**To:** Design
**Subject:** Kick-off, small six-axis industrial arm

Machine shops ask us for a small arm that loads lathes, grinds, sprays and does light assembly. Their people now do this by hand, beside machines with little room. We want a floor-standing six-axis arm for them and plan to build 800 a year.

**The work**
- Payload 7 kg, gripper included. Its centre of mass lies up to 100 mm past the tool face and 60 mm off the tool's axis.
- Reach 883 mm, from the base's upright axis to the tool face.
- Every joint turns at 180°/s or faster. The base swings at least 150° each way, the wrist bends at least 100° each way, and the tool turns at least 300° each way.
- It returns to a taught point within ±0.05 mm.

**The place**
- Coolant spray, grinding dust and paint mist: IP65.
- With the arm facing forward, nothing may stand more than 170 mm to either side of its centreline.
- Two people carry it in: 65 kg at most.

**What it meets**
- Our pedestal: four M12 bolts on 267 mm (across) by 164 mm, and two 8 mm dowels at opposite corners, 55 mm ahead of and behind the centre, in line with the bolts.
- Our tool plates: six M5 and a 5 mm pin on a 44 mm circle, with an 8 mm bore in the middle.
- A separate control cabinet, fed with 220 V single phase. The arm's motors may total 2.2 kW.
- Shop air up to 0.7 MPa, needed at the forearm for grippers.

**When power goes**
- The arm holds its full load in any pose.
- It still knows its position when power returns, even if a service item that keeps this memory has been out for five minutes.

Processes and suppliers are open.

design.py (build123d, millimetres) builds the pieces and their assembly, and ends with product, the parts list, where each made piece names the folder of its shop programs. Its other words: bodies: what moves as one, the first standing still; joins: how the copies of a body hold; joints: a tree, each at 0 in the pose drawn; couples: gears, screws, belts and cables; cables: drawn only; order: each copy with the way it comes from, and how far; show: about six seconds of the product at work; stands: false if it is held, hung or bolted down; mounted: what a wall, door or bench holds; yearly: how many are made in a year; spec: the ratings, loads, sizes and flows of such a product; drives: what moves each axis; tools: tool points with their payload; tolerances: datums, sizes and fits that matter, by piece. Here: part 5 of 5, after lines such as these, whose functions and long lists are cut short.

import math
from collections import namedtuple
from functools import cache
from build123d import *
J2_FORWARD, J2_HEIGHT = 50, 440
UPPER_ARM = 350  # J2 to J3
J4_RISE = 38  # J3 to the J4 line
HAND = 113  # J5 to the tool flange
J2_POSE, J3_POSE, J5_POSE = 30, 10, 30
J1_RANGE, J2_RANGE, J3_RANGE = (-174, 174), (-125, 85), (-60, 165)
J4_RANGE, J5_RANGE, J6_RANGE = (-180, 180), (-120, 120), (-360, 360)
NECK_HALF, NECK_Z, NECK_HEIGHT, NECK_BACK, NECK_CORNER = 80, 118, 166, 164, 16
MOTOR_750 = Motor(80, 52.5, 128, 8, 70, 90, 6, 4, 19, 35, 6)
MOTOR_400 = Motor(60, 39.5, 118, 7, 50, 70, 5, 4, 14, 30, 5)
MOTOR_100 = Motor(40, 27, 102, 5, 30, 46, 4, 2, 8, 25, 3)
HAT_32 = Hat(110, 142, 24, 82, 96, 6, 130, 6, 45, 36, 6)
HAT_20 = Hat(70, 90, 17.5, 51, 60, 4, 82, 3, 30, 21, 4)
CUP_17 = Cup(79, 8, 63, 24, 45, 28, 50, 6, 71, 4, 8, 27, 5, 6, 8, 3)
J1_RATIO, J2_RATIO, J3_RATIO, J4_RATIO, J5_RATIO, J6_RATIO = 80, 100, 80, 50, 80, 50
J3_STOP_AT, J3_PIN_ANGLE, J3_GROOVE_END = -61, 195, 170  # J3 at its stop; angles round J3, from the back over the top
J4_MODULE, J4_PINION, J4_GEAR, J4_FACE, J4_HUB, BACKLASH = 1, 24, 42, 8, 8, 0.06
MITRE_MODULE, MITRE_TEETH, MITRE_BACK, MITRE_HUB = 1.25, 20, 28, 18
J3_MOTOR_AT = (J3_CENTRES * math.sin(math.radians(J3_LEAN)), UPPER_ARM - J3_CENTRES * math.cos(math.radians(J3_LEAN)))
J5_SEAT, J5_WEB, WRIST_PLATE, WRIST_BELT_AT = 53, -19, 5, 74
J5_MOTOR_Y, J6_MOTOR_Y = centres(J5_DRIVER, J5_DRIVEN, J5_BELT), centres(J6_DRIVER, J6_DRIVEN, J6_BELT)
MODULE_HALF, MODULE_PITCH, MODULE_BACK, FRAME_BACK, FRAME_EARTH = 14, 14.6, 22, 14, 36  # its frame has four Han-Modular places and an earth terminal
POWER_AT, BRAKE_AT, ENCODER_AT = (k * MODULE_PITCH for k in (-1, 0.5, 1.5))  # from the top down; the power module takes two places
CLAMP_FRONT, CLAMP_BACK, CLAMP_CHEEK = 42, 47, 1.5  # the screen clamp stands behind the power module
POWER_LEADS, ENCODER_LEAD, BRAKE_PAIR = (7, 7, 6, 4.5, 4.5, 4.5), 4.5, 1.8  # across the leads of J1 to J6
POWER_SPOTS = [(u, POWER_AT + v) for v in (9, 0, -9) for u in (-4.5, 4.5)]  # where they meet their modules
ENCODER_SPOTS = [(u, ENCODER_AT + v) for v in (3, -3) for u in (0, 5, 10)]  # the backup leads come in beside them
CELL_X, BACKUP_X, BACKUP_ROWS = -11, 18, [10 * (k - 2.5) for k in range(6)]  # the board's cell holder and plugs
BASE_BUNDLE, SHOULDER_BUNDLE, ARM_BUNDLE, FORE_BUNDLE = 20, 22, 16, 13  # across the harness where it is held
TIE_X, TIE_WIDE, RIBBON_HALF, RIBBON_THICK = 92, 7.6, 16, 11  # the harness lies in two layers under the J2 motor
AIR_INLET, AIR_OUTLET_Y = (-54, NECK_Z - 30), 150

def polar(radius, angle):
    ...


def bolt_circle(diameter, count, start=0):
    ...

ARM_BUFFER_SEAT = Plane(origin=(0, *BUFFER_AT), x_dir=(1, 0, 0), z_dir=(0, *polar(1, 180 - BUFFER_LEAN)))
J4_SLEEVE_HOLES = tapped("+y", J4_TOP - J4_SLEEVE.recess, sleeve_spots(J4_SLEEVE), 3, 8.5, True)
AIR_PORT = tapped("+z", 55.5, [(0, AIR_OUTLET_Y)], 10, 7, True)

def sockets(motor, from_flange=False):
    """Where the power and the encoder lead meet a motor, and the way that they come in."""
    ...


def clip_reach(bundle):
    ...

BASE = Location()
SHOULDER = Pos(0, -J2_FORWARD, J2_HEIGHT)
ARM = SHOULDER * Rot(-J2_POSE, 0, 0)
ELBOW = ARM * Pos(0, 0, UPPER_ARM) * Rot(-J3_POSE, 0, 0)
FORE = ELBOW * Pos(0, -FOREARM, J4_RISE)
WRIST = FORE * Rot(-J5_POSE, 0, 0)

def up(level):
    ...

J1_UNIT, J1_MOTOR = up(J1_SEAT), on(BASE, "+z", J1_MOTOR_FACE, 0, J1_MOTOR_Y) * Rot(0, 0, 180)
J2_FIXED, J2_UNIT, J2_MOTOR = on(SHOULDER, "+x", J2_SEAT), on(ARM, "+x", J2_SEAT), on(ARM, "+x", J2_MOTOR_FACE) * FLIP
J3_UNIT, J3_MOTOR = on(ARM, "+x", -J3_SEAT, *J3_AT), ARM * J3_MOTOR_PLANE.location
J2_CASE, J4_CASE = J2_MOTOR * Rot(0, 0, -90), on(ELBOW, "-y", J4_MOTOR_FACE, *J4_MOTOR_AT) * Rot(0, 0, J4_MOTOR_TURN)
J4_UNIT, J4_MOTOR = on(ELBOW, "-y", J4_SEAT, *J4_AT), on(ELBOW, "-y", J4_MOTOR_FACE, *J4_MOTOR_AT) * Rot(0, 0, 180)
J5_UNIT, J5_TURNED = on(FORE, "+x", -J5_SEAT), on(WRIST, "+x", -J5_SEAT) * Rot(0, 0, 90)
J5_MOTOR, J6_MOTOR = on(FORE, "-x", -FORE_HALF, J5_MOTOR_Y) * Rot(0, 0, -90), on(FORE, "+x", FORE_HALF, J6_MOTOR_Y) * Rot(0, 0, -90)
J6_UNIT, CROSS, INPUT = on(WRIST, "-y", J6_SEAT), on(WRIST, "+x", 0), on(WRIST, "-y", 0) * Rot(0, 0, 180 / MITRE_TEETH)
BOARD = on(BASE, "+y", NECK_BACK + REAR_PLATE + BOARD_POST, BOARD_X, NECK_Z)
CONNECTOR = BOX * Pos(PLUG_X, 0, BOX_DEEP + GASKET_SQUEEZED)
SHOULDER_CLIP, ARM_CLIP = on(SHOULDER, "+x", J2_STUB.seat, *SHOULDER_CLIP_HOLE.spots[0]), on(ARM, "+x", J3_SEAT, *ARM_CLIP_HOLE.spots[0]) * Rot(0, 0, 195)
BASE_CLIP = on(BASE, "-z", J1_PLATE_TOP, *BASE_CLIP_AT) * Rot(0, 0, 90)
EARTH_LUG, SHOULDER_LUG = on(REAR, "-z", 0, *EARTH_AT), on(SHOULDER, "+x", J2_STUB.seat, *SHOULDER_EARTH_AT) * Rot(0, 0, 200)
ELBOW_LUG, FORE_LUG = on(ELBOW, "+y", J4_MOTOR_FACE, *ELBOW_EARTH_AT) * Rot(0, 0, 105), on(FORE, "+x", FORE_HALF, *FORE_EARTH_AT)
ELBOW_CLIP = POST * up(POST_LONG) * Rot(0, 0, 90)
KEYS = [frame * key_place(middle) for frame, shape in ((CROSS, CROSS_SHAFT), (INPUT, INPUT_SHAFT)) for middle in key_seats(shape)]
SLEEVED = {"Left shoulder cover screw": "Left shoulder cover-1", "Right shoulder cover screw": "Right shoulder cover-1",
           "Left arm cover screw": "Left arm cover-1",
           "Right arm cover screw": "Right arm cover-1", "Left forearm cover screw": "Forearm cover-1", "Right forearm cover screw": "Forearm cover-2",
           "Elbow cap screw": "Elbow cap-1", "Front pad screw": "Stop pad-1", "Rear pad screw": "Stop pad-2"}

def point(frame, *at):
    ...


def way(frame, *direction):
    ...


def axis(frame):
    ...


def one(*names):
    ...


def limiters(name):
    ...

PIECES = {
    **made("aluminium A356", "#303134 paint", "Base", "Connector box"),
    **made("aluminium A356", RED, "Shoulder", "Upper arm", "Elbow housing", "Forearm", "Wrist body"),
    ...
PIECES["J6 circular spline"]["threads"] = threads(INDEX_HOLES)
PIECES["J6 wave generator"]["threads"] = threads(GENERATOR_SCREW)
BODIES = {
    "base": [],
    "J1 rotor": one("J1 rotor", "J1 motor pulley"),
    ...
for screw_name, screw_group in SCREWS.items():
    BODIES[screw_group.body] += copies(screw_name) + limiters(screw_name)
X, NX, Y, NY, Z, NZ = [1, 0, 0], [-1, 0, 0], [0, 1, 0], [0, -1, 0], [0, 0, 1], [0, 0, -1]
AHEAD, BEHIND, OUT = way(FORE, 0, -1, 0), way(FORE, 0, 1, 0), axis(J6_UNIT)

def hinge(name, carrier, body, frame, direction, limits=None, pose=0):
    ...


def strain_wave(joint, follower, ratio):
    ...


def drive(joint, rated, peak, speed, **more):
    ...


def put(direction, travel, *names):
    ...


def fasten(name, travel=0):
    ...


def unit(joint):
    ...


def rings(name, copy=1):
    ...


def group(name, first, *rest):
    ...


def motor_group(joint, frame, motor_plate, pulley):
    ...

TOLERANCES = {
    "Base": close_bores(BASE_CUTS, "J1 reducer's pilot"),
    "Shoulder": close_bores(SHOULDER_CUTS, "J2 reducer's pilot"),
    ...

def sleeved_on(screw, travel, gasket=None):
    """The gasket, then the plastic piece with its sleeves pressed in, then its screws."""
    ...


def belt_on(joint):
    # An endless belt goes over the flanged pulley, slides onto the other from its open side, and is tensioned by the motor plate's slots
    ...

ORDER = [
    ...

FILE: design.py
    motor_group("J1", J1_MOTOR, "J1 motor plate", "J1 motor pulley"),
    {"put": ["@J1 drive"], "path": [[0, -18, 0], [0, 0, -220]]},
    fasten("J1 plate screw", 200),
    belt_on("J1"),
    group("upper arm", ["Upper arm"], put(NX, 80, "J2 motor adapter"), put(NX, 80, "J2 O-ring"), put(NX, 80, *unit("J2")), fasten("J2 ring screw", 80),
          put(NX, 20, "J2 seal"), put(X, 30, *rings("J2"))),
    {"put": ["@upper arm"], "path": [[5, 0, 0], [0, 0, 220]]},
    fasten("J2 web screw", 50),
    put(Z, 200, "J2 V-ring"),
    put(X, 80, "J2 stub"),  # a stub's screws are tightened once its joint has been swung through its range, which settles it on the axis
    fasten("J2 stub screw", 40),
    put(X, 150, "J2 motor", "J2 rotor"),
    fasten("J2 motor screw", 150),
    group("elbow", ["Elbow housing"], put(NX, 20, "J3 seal"), put(X, 20, *rings("J3")), put(AHEAD, 70, "J4 sleeve seal"), put(AHEAD, 20, "J4 seal")),
    put(way(ARM, 0, 0, 1), 160, "@elbow"),
    put(NX, 70, *unit("J3")),
    fasten("J3 flange screw", 40),
    fasten("J3 output screw", 180),
    group("J3 stub", ["J3 stub"], put(NX, 20, "J3 O-ring")),
    put(X, 60, "@J3 stub"),
    fasten("J3 stub screw", 40),
    put(way(ARM, 0, *polar(1, J3_PIN_ANGLE)), 60, "J3 stop sleeve"),
    put(X, 60, "J3 stop pin"),
    put(NX, 40, "J3 pulley-2"),
    fasten("J3 reducer set screw"),
    group("forearm", ["Forearm"], put(BEHIND, 30, "J4 cable sleeve"), fasten("J4 sleeve screw", 90), put(BEHIND, 90, *unit("J4")), fasten("J4 ring screw"),
          put(BEHIND, 50, "J4 gear"), fasten("J4 gear set screw")),
    put(AHEAD, 90, "@forearm"),
    fasten("J4 web screw", 150),
    fasten("J4 sunk screw", 150),
    group("J4 drive", ["J4 motor", "J4 rotor"], put(AHEAD, 40, "J4 O-ring"), put(AHEAD, 30, "J4 pinion"), fasten("J4 pinion set screw")),
    put(BEHIND, 140, "@J4 drive"),
    fasten("J4 motor screw", 130),
    group("wrist", ["Wrist body"], put(NX, 20, "J5 seal"), put(X, 20, *rings("J5"))),
    put(AHEAD, 120, "@wrist"),
    put(NX, 50, *unit("J5")),
    fasten("J5 flange screw"),
    fasten("J5 output screw", 110),
    group("J6 input", ["J6 input shaft"], put(way(INPUT, 0, 0, -1), 50, *rings("Shaft", 4)), put(way(INPUT, 0, 0, -1), 40, *rings("Shaft", 3)),
          put(axis(KEYS[2]), 10, "Key-3", "Key-4"), put(way(INPUT, 0, 0, -1), 30, "Mitre gear-2"), fasten("Input mitre set screw")),
    put(OUT, 70, "@J6 input"),
    put(OUT, 40, "Circlip"),
    group("J6 cartridge", ["J5 stub"], put(NX, 30, "J6 shaft seal"), put(NX, 20, *rings("Shaft", 1)), put(X, 20, *rings("Shaft", 2)), put(X, 70, "J6 cross shaft"),
          put(axis(KEYS[0]), 10, "Key", "Key-2"), put(NX, 30, "Mitre gear"), fasten("Cross mitre set screw"), put(NX, 40, "J5 O-ring")),
    put(X, 60, "J5 shim"),
    put(X, 60, "@J6 cartridge"),
    fasten("J5 stub screw", 40),
    put(OUT, 30, "J6 wave generator"),
    fasten("J6 generator set screw"),
    put(OUT, 30, "J6 circular spline", "J6 flexspline"),
    fasten("J6 flange screw", 50),
    put(OUT, 20, "Tool flange"),
    fasten("Tool flange screw"),
    put(NX, 10, "Zero pointer", "Zero pointer-2"),
    fasten("Pointer screw"),
    fasten("Fixed pointer screw"),
    put(NX, 30, "J5 reducer pulley"),
    fasten("J5 reducer set screw"),
    put(X, 30, "J6 shaft pulley"),
    fasten("J6 shaft set screw"),
    motor_group("J5", J5_MOTOR, "Wrist motor plate", "J5 motor pulley"),
    put(NX, 120, "@J5 drive"),
    fasten("J5 plate screw"),
    belt_on("J5"),
    motor_group("J6", J6_MOTOR, "Wrist motor plate-2", "J6 motor pulley"),
    put(X, 120, "@J6 drive"),
    fasten("J6 plate screw"),
    belt_on("J6"),
    # The harness is made and tested on a board, its connector's modules pinned, and is drawn in from the base, motor plugs first.
    # Bush, clips, screen clamp and grommet open to go round it, and are drawn closed
    # Out of their frame, the modules pass the rear plate's window and the J1 belt's loop, so that belt is changed without unpinning.
    # The J3 motor is plugged in before it is pushed home; the slack for that lies under the left arm cover.
    motor_group("J3", J3_MOTOR, "J3 motor plate", "J3 pulley"),
    put(NX, 150, "@J3 drive"),
    fasten("J3 plate screw", 40),
    belt_on("J3"),
    put(AHEAD, 12, "Harness bush"),
    {"put": one("Cable tie"), "in_place": "tied"},
    put(NZ, 200, "Base clip"),
    fasten("Base clip screw", 200),
    put(X, 40, "Shoulder clip", "Arm clip", "Earth lug-2", "Earth lug-4"),
    put(X, 40, "Earth lock washer-2", "Earth lock washer-4"),
    fasten("Forearm earth screw", 40),
    fasten("Shoulder earth screw", 40),
    fasten("Shoulder clip screw", 40),
    fasten("Arm clip screw", 40),
    put(BEHIND, 120, "Earth lug-3", "Clip post"),
    put(BEHIND, 120, "Earth lock washer-3"),
    fasten("Elbow earth screw", 120),
    put(BEHIND, 70, "Arm clip-2"),
    fasten("Elbow clip screw", 70),
    put(axis(FORE), 20, "Air fitting-2"),
    put(NY, 20, "Large plug"),
    put(X, 20, "Large plug-2"),
    put(NX, 20, "Small plug"),
    put(way(WRIST, 0, 0, -1), 20, "Small plug-2"),
    put(axis(WRIST), 20, "Small plug-3"),
    put(axis(ELBOW), 20, "Small plug-4"),
    *sleeved_on("Front pad screw", 120),
    *sleeved_on("Rear pad screw", 15),
    put(axis(ARM * ARM_BUFFER_SEAT.location), 20, "Buffer"),
    fasten("Arm buffer screw"),
    put(axis(ELBOW), 20, "Buffer-2"),
    fasten("Elbow buffer screw"),
    *[step for k, side in enumerate(("Left", "Right"), 1) for link in ("Shoulder", "Arm", "Forearm")
      for step in sleeved_on(f"{side} {link.lower()} cover screw", 60, f"{link} gasket-{k}")],
    *sleeved_on("Elbow cap screw", 25, "Elbow gasket"),
    put(Y, 20, "Rear gasket"),
    put(Y, 20, "Rear plate"),
    fasten("Rear plate screw"),
    put(Y, 20, "Grommet", "Air fitting", "Earth lug", *[f"Board post-{k}" for k in (1, 2, 3, 4)]),
    put(Y, 20, "Earth lock washer"),
    fasten("Earth screw"),
    put(Y, 20, "Battery board"),
    fasten("Board screw"),
    put(Y, 40, "Box gasket"),
    group("connector box", ["Connector box"], put(Y, 10, "Connector gasket"), put(Y, CLAMP_BACK + 10, "Main connector"), fasten("Connector screw", 45)),
    put(Y, 50, "@connector box"),
    fasten("Box screw", 90),
    put(NZ, 20, "Floor gasket"),
    put(NZ, 20, "Floor plate"),
    fasten("Floor plate screw"),
    put(X, 10, "Rating plate"),
    fasten("Rating plate screw"),
]

# ---------------------------------------------------------------- harness
# The controller's cabinet is left out; every rail reaches the robot through the main connector.
#   Motor rail: six servo amplifiers on a 310 V link (220 V single phase, behind a 16 A breaker), each with an overload trip. Each feeds U, V, W and earth of its motor by the screened 600 V lead "power":
#     J1, J2: 4.2 A, 12.6 A peak, 1.0 mm2; J3: 2.8 A, 8.4 A peak, 0.75 mm2; J4 to J6: 1.1 A, 3.3 A peak, 0.3 mm2.
#     Each phase takes one 500 V 16 A contact of the power module. The screen clamp grips each braid all round, and joins it and the earth core to the frame's earth.
#   Brake rail: 24 V 3 A, one relay output a brake (0.5 A, 0.4 A, 0.25 A), two more cores of "power", which go from the clamp to the brake module. The brakes hold without current.
#   Encoder rail: 5 V 0.2 A and RS-485 from each amplifier, by the screened lead "encoder" on the encoder module, whose metal shell takes the braids; its third pair is the backup rail.
#   Backup rail: 3.6 V 0.4 mA from the cell on the battery board, through a diode and 100 ohms (36 mA into a short), by one lead "backup" spliced to each encoder's pair in that shell.
#     A 0.47 F capacitor holds it for ten minutes, so the cell is changed with the cabinet off.
#   The stop buttons on cabinet and pendant open the motor rail's contactor and the brake relays. The robot has no fan, button or sensor besides.
#   Earth: from the connector's frame, 2.5 mm2 to lugs on rear plate and shoulder, and 1.5 mm2 to lugs in elbow and forearm; the arm through the earth cores of J2 and J3. The wrist body holds nothing live.
#   Air: one 4 mm nylon line, 0.7 MPa, from the rear plate to the forearm.
# The leads are clamped on both sides of J1, J2, J3 and J4, and no plug or lug takes a joint's movement. Between the clamps they lie loose and greased in a braided sleeve,
# which also keeps them off the J2 motor and isn't drawn
MOTORS = {"J1": (MOTOR_750, J1_MOTOR, "base"), "J2": (MOTOR_750, J2_CASE, "upper arm"), "J3": (MOTOR_400, J3_MOTOR, "upper arm"),
          "J4": (MOTOR_100, J4_CASE, "elbow"), "J5": (MOTOR_100, J5_MOTOR, "forearm"), "J6": (MOTOR_100, J6_MOTOR, "forearm")}
FRAMES = {"base": BASE, "shoulder": SHOULDER, "upper arm": ARM, "elbow": ELBOW, "forearm": FORE}
PINS_Y = CONNECTOR.position.Y - MODULE_BACK


def via(body, at, heading, frame=None):
    frame = frame or FRAMES[body]
    return [body, point(frame, *at), way(frame, *Vector(heading).normalized())]


def bundle(layout, across, *stations):
    """Each lead's points along a run that doesn't twist; layout is where it lies in the bundle's section."""
    run, before = {lead: [] for lead in layout}, Vector(stations[0][2])
    u = before.cross(Vector(way(FRAMES[stations[0][0]], *across))).cross(before).normalized()
    for body, at, heading in stations:
        ahead = Vector(heading)
        u, before = u - (before + ahead) * (u.dot(ahead) / (1 + before.dot(ahead))), ahead
        for lead, (a, b) in layout.items():
            run[lead].append([body, [round(v, 2) for v in Vector(at) + u * a + ahead.cross(u) * b], heading])
    return run


def laid_up(core, radius, leads):
    return {**({core: (0, 0)} if core else {}), **dict(zip(leads, bolt_circle(2 * radius, len(leads))))}


def clip_eye(body, clip, size):
    return via(body, (clip_reach(size), 0, size / 2 + 1.5), (0, -1 if body == "upper arm" else 1, 0), clip)


def lug_end(body, lug):
    return via(body, (15, 0, 2), NX, lug)


TO_WRIST = ["J5 power", "J5 encoder", "air", "J6 power", "J6 encoder"]
ROUND_J3 = ["J4 power", "J4 encoder", "elbow earth", "J5 power", "J5 encoder", "forearm earth", "J6 power", "J6 encoder"]
ROUND_ARM = ["J3 encoder", *ROUND_J3[:6], "air", *ROUND_J3[6:]]
ROUND_J2 = ["J3 power", "shoulder earth", *ROUND_ARM, "J2 encoder"]
LAYERS = [["J2 power", "J4 encoder", "J4 power", "J3 power", "J5 encoder", "J2 encoder"], ["J3 encoder", "J6 encoder", "J6 power", "J5 power", "elbow earth", "air", "forearm earth"]]
RUNS = [  # the shared runs, from the base outward
    bundle(laid_up("J2 power", 7.3, ROUND_J2), (0.6, 0, -0.8),  # slack to lift the box, the clip, and the loop that takes J1's twist
           via("base", (68, -25, 92), NY), via("base", (58, -82, 135), (-0.55, -0.45, 0.7)), clip_eye("base", BASE_CLIP, BASE_BUNDLE),
           via("base", (-58, -62, 122), (-0.1, 0.6, -0.8)),
           via("base", (-32, -21, 72), (0.8, 0.6, 0)), via("base", (0, 0, 115), Z), via("base", (0, 0, 172), Z), via("shoulder", (0, J2_FORWARD, -161), Z),
           via("shoulder", (28, 55, -134), (1, 0.1, 0))),
    bundle(laid_up("J2 power", 8.3, ROUND_J2), (0, 0.6, -0.8),  # the clip, and the loop that follows the tie round J2 from stop to stop
           via("shoulder", (71, 48, -133), (1, -0.4, 0.1)), clip_eye("shoulder", SHOULDER_CLIP, SHOULDER_BUNDLE),
           via("shoulder", (99, 59, -82), (0.2, 0.8, 0.2)), via("shoulder", (111, 78, -57), (0.6, -0.1, 0.9)),
           via("shoulder", (124, 48, -40), (0.1, -0.9, -0.3)), via("shoulder", (128, 14, -53), NY)),
    bundle({lead: (5.2 * (k - (len(row) - 1) / 2), 5 * level) for level, row in enumerate(LAYERS) for k, lead in enumerate(row)}, (0, 1, 0),
           via("upper arm", (TIE_X + TIE_WIDE / 2, 0, -43.5), NX), via("upper arm", (44, 0, -43.5), NX)),
    bundle(laid_up("J3 power", 6.3, ROUND_ARM), (0.6, 0.3, -0.7),
           via("upper arm", (26, 34, -59), (0, 0.9, 0.4)), via("upper arm", (26, 65, 0), Z), via("upper arm", (25.5, 44, 62), (0, -0.3, 1)),
           via("upper arm", (25.5, 42, 96), Z), via("upper arm", (46, 36, 168), (0.45, 0, 0.87))),
    bundle(laid_up("air", 5.3, ROUND_J3), (0.5, 0.8, -0.3),
           via("upper arm", (74, 44, 214), (0.55, 0, 0.83)), clip_eye("upper arm", ARM_CLIP, ARM_BUNDLE), via("upper arm", (115, 20, 322), (0.1, -0.5, 0.86)),
           via("upper arm", (88, 0, UPPER_ARM), NX), via("elbow", (54, 0, 0), NX), via("elbow", (29, 12, 25), (-0.4, 0.4, 0.8)),
           clip_eye("elbow", ELBOW_CLIP, ARM_BUNDLE)),
    bundle(laid_up("forearm earth", 4.2, TO_WRIST), (-0.8, 0, -0.6),  # the loop that takes J4's twist, and a straight way into the sleeve
           via("elbow", (-26, 2, 40), NY), via("elbow", (-14, -16, 39), (0.8, -0.6, 0)), via("elbow", (0, -36, J4_RISE), NY),
           via("forearm", (0, J4_SLEEVE_HOLES.level - 7, 0), NY)),
]
del RUNS[0]["air"][:4]  # the tube joins behind the clip
del RUNS[1]["shoulder earth"][2:]  # it leaves after the clip
TAILS = {  # from the last shared run to each motor; side is 1 for power and -1 for the encoder
    "J1": lambda side: [via("base", (44 + 4 * side, 10, 48 - 4 * side), (-0.4, -0.4, -0.8)), via("base", (22 - 5 * side, 24, 24 + 3 * side), (-0.7, 0.7, 0.1))],
    "J2": lambda side: [via("upper arm", (26, 44, -42 + 3 * side), (0, 0.7, 0.7)), via("upper arm", (52, 44.5, 5 * side), X)],
    "J3": lambda side: [via("upper arm", (84, 22 - 4 * side, 198), X), via("upper arm", (116, 18 - 4 * side, 218), Z),  # slack to plug the motor in
                        via("upper arm", (88, 20 - 4 * side, 238), NX), via("upper arm", (30, J3_MOTOR_AT[0] - 5 * side, J3_MOTOR_AT[1] + 34.5), NX)],
    "J4": lambda side: [via("elbow", (-27, 33 - 3 * side, 35), (0, 0.9, -0.45))],
    "J5": lambda side: [via("forearm", (12 - 4 * side, 204, -32), (0.2, -1, 0)), via("forearm", (29 - 5 * side, J5_MOTOR_Y + 41, -32), NY)],
    "J6": lambda side: [via("forearm", (-17 + 4 * side, 208, 22), (-0.5, -1, 0.3))],
}


def shared(lead):
    return [at for run in RUNS for at in run.get(lead, [])]


def motor_lead(row, joint, kind):
    """The power leads pass the window and the J1 motor in one group, the encoder leads in another below it."""
    motor, frame, body = MOTORS[joint]
    if kind == "power":
        side, d, (u, v), depths, lane = 1, POWER_LEADS[row], POWER_SPOTS[row], (MODULE_BACK, CLAMP_BACK), (50, 50)
    else:
        side, d, (u, v), depths, lane = -1, ENCODER_LEAD, ENCODER_SPOTS[row], (MODULE_BACK,), (45, 54)
    start = [via("base", (u, v, -depth), NZ, CONNECTOR) for depth in depths]
    start += [via("base", (x + u, y, NECK_Z - v), NY) for x, y in zip(lane, (NECK_BACK - 20, 55))]
    socket = via(body, *sockets(motor, joint == "J2")[side < 0], frame)
    return {"d": d, "finish": "black rubber" if side > 0 else "grey plastic",
            "through": start + shared(f"{joint} {kind}") + TAILS[joint](side) + [socket]}


def brake_pair(row):
    """It leaves its power lead at the screen clamp, and passes outside the other leads."""
    u, v = POWER_SPOTS[row]
    out, end = math.copysign(9 + BRAKE_PAIR * (row // 2), u), BRAKE_AT + 3 * (row // 2 - 1)
    return {"d": BRAKE_PAIR, "finish": "white plastic", "through": [via("base", (u, v, -CLAMP_FRONT), (out - u, 0, 6), CONNECTOR),
            via("base", (out, (v + end) / 2, -(CLAMP_FRONT + MODULE_BACK) / 2), (0, end - v, 10), CONNECTOR), via("base", (out, end, -MODULE_BACK), Z, CONNECTOR)]}


def earth_lead(row, body, d, *tail):
    x = 4 * row
    start = [via("base", (22 + x, PINS_Y, NECK_Z + FRAME_EARTH), NY), via("base", (31 + x, NECK_BACK, NECK_Z + 28), (0.25, -1, 0)),
             via("base", (46 + x, 128, NECK_Z + 33), NY), via("base", (48 + x, 55, NECK_Z + 33), NY)]
    return {"d": d, "finish": "green plastic", "through": start + shared(f"{body} earth") + list(tail)}


# Slack to lift the box off the cell: x, y, heading, and the share of the way from the plug's height to the encoder module's.
BACKUP_LOOP = [(-4, 201, (-1, 0.2, 0), 0.15), (-23, 215, Y, 0.45), (-12, 226, X, 0.65), (0, 215, (0.2, -1, 0), 0.85), (11, 206, X, 1), (21, PINS_Y, Y, 1)]


def backup_lead(row):
    drop = ENCODER_AT - 0.75 * row
    loop = [via("base", (x, y, NECK_Z - row - share * drop), Vector(heading) - Vector(0, 0, drop / 90 * (share < 1))) for x, y, heading, share in BACKUP_LOOP]
    return {"d": 2.5, "finish": "red plastic", "through": [via("base", (BACKUP_X, row, 9), Z, BOARD), *loop]}


CABLES = [
    *[motor_lead(row, joint, kind) for row, joint in enumerate(MOTORS) for kind in ("power", "encoder")],
    {"d": 4, "finish": "blue plastic", "through": [via("base", (AIR_INLET[0], NECK_BACK - 5, AIR_INLET[1]), NY),
            via("base", (AIR_INLET[0], 55, AIR_INLET[1] + 15), (-0.2, -1, 0)), via("base", (-85, -5, 80), (0, -1, -0.3)),
            via("base", (-64, -38, 64), (1, 0, 0)), *shared("air"),
                                                   via("forearm", (6, 200, 28), NY), via("forearm", (0, AIR_OUTLET_Y + 15, 28), NY),
                                                   via("forearm", (0, AIR_OUTLET_Y, AIR_PORT.level - 11), Z)]},
    {"d": 3, "finish": "green plastic", "through": [via("base", (40, PINS_Y, NECK_Z + FRAME_EARTH), NY), via("base", (65, 196, NECK_Z + 12), NZ),
            via("base", (65, 182, NECK_Z - 30), (0, -0.3, -1)), lug_end("base", EARTH_LUG)]},
    earth_lead(0, "shoulder", 3, via("shoulder", (98, 58, -88), Y), lug_end("shoulder", SHOULDER_LUG)),
    earth_lead(1, "elbow", 2.5, via("elbow", (-33, 2, 32), NY), via("elbow", (-27, -26, 22), (0.2, -1, 0)), lug_end("elbow", ELBOW_LUG)),
    earth_lead(2, "forearm", 2.5, via("forearm", (16, 200, 26), (0.3, -1, 0.2)), via("forearm", (46, 132, 26), (0.4, -1, -0.2)), lug_end("forearm", FORE_LUG)),
    *[backup_lead(row) for row in BACKUP_ROWS],
    *[brake_pair(row) for row in range(len(MOTORS))],
]

product = {
    "name": "Six-axis industrial robot arm, 7 kg",
    "yearly": 800,
    "pieces": PIECES,
    "bodies": BODIES,
    "joins": [[*one(a, b), "press"] for a, b in (
        ("J1 seal", "Base"), ("J3 seal", "Elbow housing"), ("J4 seal", "Elbow housing"), ("J4 sleeve seal", "Elbow housing"), ("J5 seal", "Wrist body"),
        ("J2 seal", "Upper arm"), ("J2 V-ring", "J2 stub"), ("J6 shaft seal", "J5 stub"),
        ("J2 bearing outer ring", "Upper arm"), ("J3 bearing outer ring", "Elbow housing"), ("J5 bearing outer ring", "Wrist body"),
        ("Shaft bearing outer ring", "J5 stub"), ("Shaft bearing outer ring-2", "J5 stub"), ("Harness bush", "Forearm"),
        ("J1 stop pin", "Base"), ("J1 stop sleeve", "J1 stop pin"), ("J3 stop pin", "Upper arm"), ("J3 stop sleeve", "J3 stop pin"))]
    + [[sleeve, piece, "press"] for screw, piece in SLEEVED.items() for sleeve in limiters(screw)]
    + [["Circlip-1", "Wrist body-1", "snap"], ["Grommet-1", "Rear plate-1", "snap"], ["Cable tie-1", "J2 motor-1", "tie"]],
    "joints": [
        hinge("J1", "base", "shoulder", J1_UNIT * up(HAT_32.width), Z, J1_RANGE),
        hinge("J2", "shoulder", "upper arm", ARM, NX, J2_RANGE, J2_POSE),
        hinge("J3", "upper arm", "elbow", ELBOW, NX, J3_RANGE, J3_POSE),
        hinge("J4", "elbow", "forearm", J4_UNIT * up(HAT_20.width), AHEAD, J4_RANGE),
        hinge("J5", "forearm", "wrist", WRIST, NX, J5_RANGE, J5_POSE),
        hinge("J6", "wrist", "flange", J6_UNIT * up(CUP_17.long), OUT, J6_RANGE),
        hinge("J1 input", "base", "J1 input", J1_UNIT, Z),
        hinge("J1 rotor", "base", "J1 rotor", J1_MOTOR, Z),
        hinge("J2 rotor", "upper arm", "J2 rotor", J2_MOTOR, NX),
        hinge("J3 input", "upper arm", "J3 input", J3_UNIT, NX),
        hinge("J3 rotor", "upper arm", "J3 rotor", J3_MOTOR, NX),
        hinge("J4 input", "elbow", "J4 input", J4_UNIT, AHEAD),
        hinge("J4 rotor", "elbow", "J4 rotor", J4_MOTOR, AHEAD),
        hinge("J5 input", "forearm", "J5 input", J5_UNIT, NX),
        hinge("J5 rotor", "forearm", "J5 rotor", J5_MOTOR, NX),
        hinge("J6 input", "wrist", "J6 input", INPUT * up(MITRE_BACK), OUT),
        # The cross shaft's bearings sit in the forearm's stub, on the J5 line, so J5's turn adds to the J6 motor's; here its angle counts from the wrist body
        hinge("J6 cross shaft", "wrist", "J6 cross shaft", CROSS * up(J5_SEAT), X),
        hinge("J6 rotor", "forearm", "J6 rotor", J6_MOTOR, X),
    ],
    "couples": [
        strain_wave("J1", "J1 input", J1_RATIO),
        {"follows": "J1 rotor", "drive": "J1 input", "between": one("J1 motor pulley", "J1 reducer pulley"), "belt": "J1 belt-1"},
        strain_wave("J2", "J2 rotor", J2_RATIO + 1),  # the motor rides on the flexspline, which adds one to the ratio
        strain_wave("J3", "J3 input", J3_RATIO),
        {"follows": "J3 rotor", "drive": "J3 input", "between": one("J3 pulley", "J3 pulley-2"), "belt": "J3 belt-1"},
        strain_wave("J4", "J4 input", J4_RATIO),
        {"follows": "J4 rotor", "drive": "J4 input", "ratio": -J4_GEAR / J4_PINION, "between": one("J4 pinion", "J4 gear")},
        strain_wave("J5", "J5 input", J5_RATIO),
        {"follows": "J5 rotor", "drive": "J5 input", "between": one("J5 motor pulley", "J5 reducer pulley"), "belt": "J5 belt-1"},
        strain_wave("J6", "J6 input", J6_RATIO),
        {"follows": "J6 cross shaft", "drive": "J6 input", "ratio": -1, "between": one("Mitre gear", "Mitre gear-2")},
        {"follows": "J6 rotor", "drive": "J6 cross shaft", "between": one("J6 motor pulley", "J6 shaft pulley"), "belt": "J6 belt-1"},
    ],
    # Whole ratios: 123, 101, 80, 87.5, 107 and 52.9, at about 75% efficiency. Top speed takes 4530, 4550, 5000, 4490, 5330 and 3020 of the motors' greatest 6000 rpm.
    # Past their ranges J1 meets its pin at 175 degrees, J2 a stop pad at -130 and 92, J3 its pin at -61 and the elbow's buffer at 171, and J5 the fork at 124.
    # J4 and J6, whose ranges are whole turns, have the controller's limits only.
    "drives": [drive("J1", 153, 395, 220.8), drive("J2", 178, 433, 270), drive("J3", 76, 178, 375), drive("J4", 20.8, 62, 308), drive("J5", 26, 56, 300),
               drive("J6", 13, 38, 342, **{"with": "J5"})],
    "tools": [{"on": "Tool flange-1", "at": point(WRIST, 0, -HAND, 0), "payload_kg": 7}],
    "cables": CABLES,
    "order": ORDER,  # the flanges of reducers, stubs, the J4 sleeve and the J2 motor get liquid gasket, pressed rings and pins retaining compound, and air fittings thread sealant, which aren't drawn
    "tolerances": TOLERANCES,
    "stands": False,
    "mounted": ["Base-1"],
    "show": [
        {"move": {"J1": 50, "J2": -75, "J3": -15, "J5": -70}, "seconds": 1.4},
        {"move": {"J2": -88, "J3": -8, "J5": -64, "J6": 90}, "seconds": 0.6},
        {"move": {"J1": -20, "J2": -35, "J3": 10, "J4": 180, "J5": 15, "J6": -90}, "seconds": 1.4},
        {"move": {"J1": -125, "J2": -80, "J3": -12, "J4": 0, "J5": -68, "J6": -180}, "seconds": 1.4},
        {"move": {"J1": 0, "J2": 0, "J3": 0, "J5": 0, "J6": 0}, "seconds": 1.4},
    ],
    "spec": {"grams": 55000, "ip": 65, "volts": 220, "watts": 2200},
}
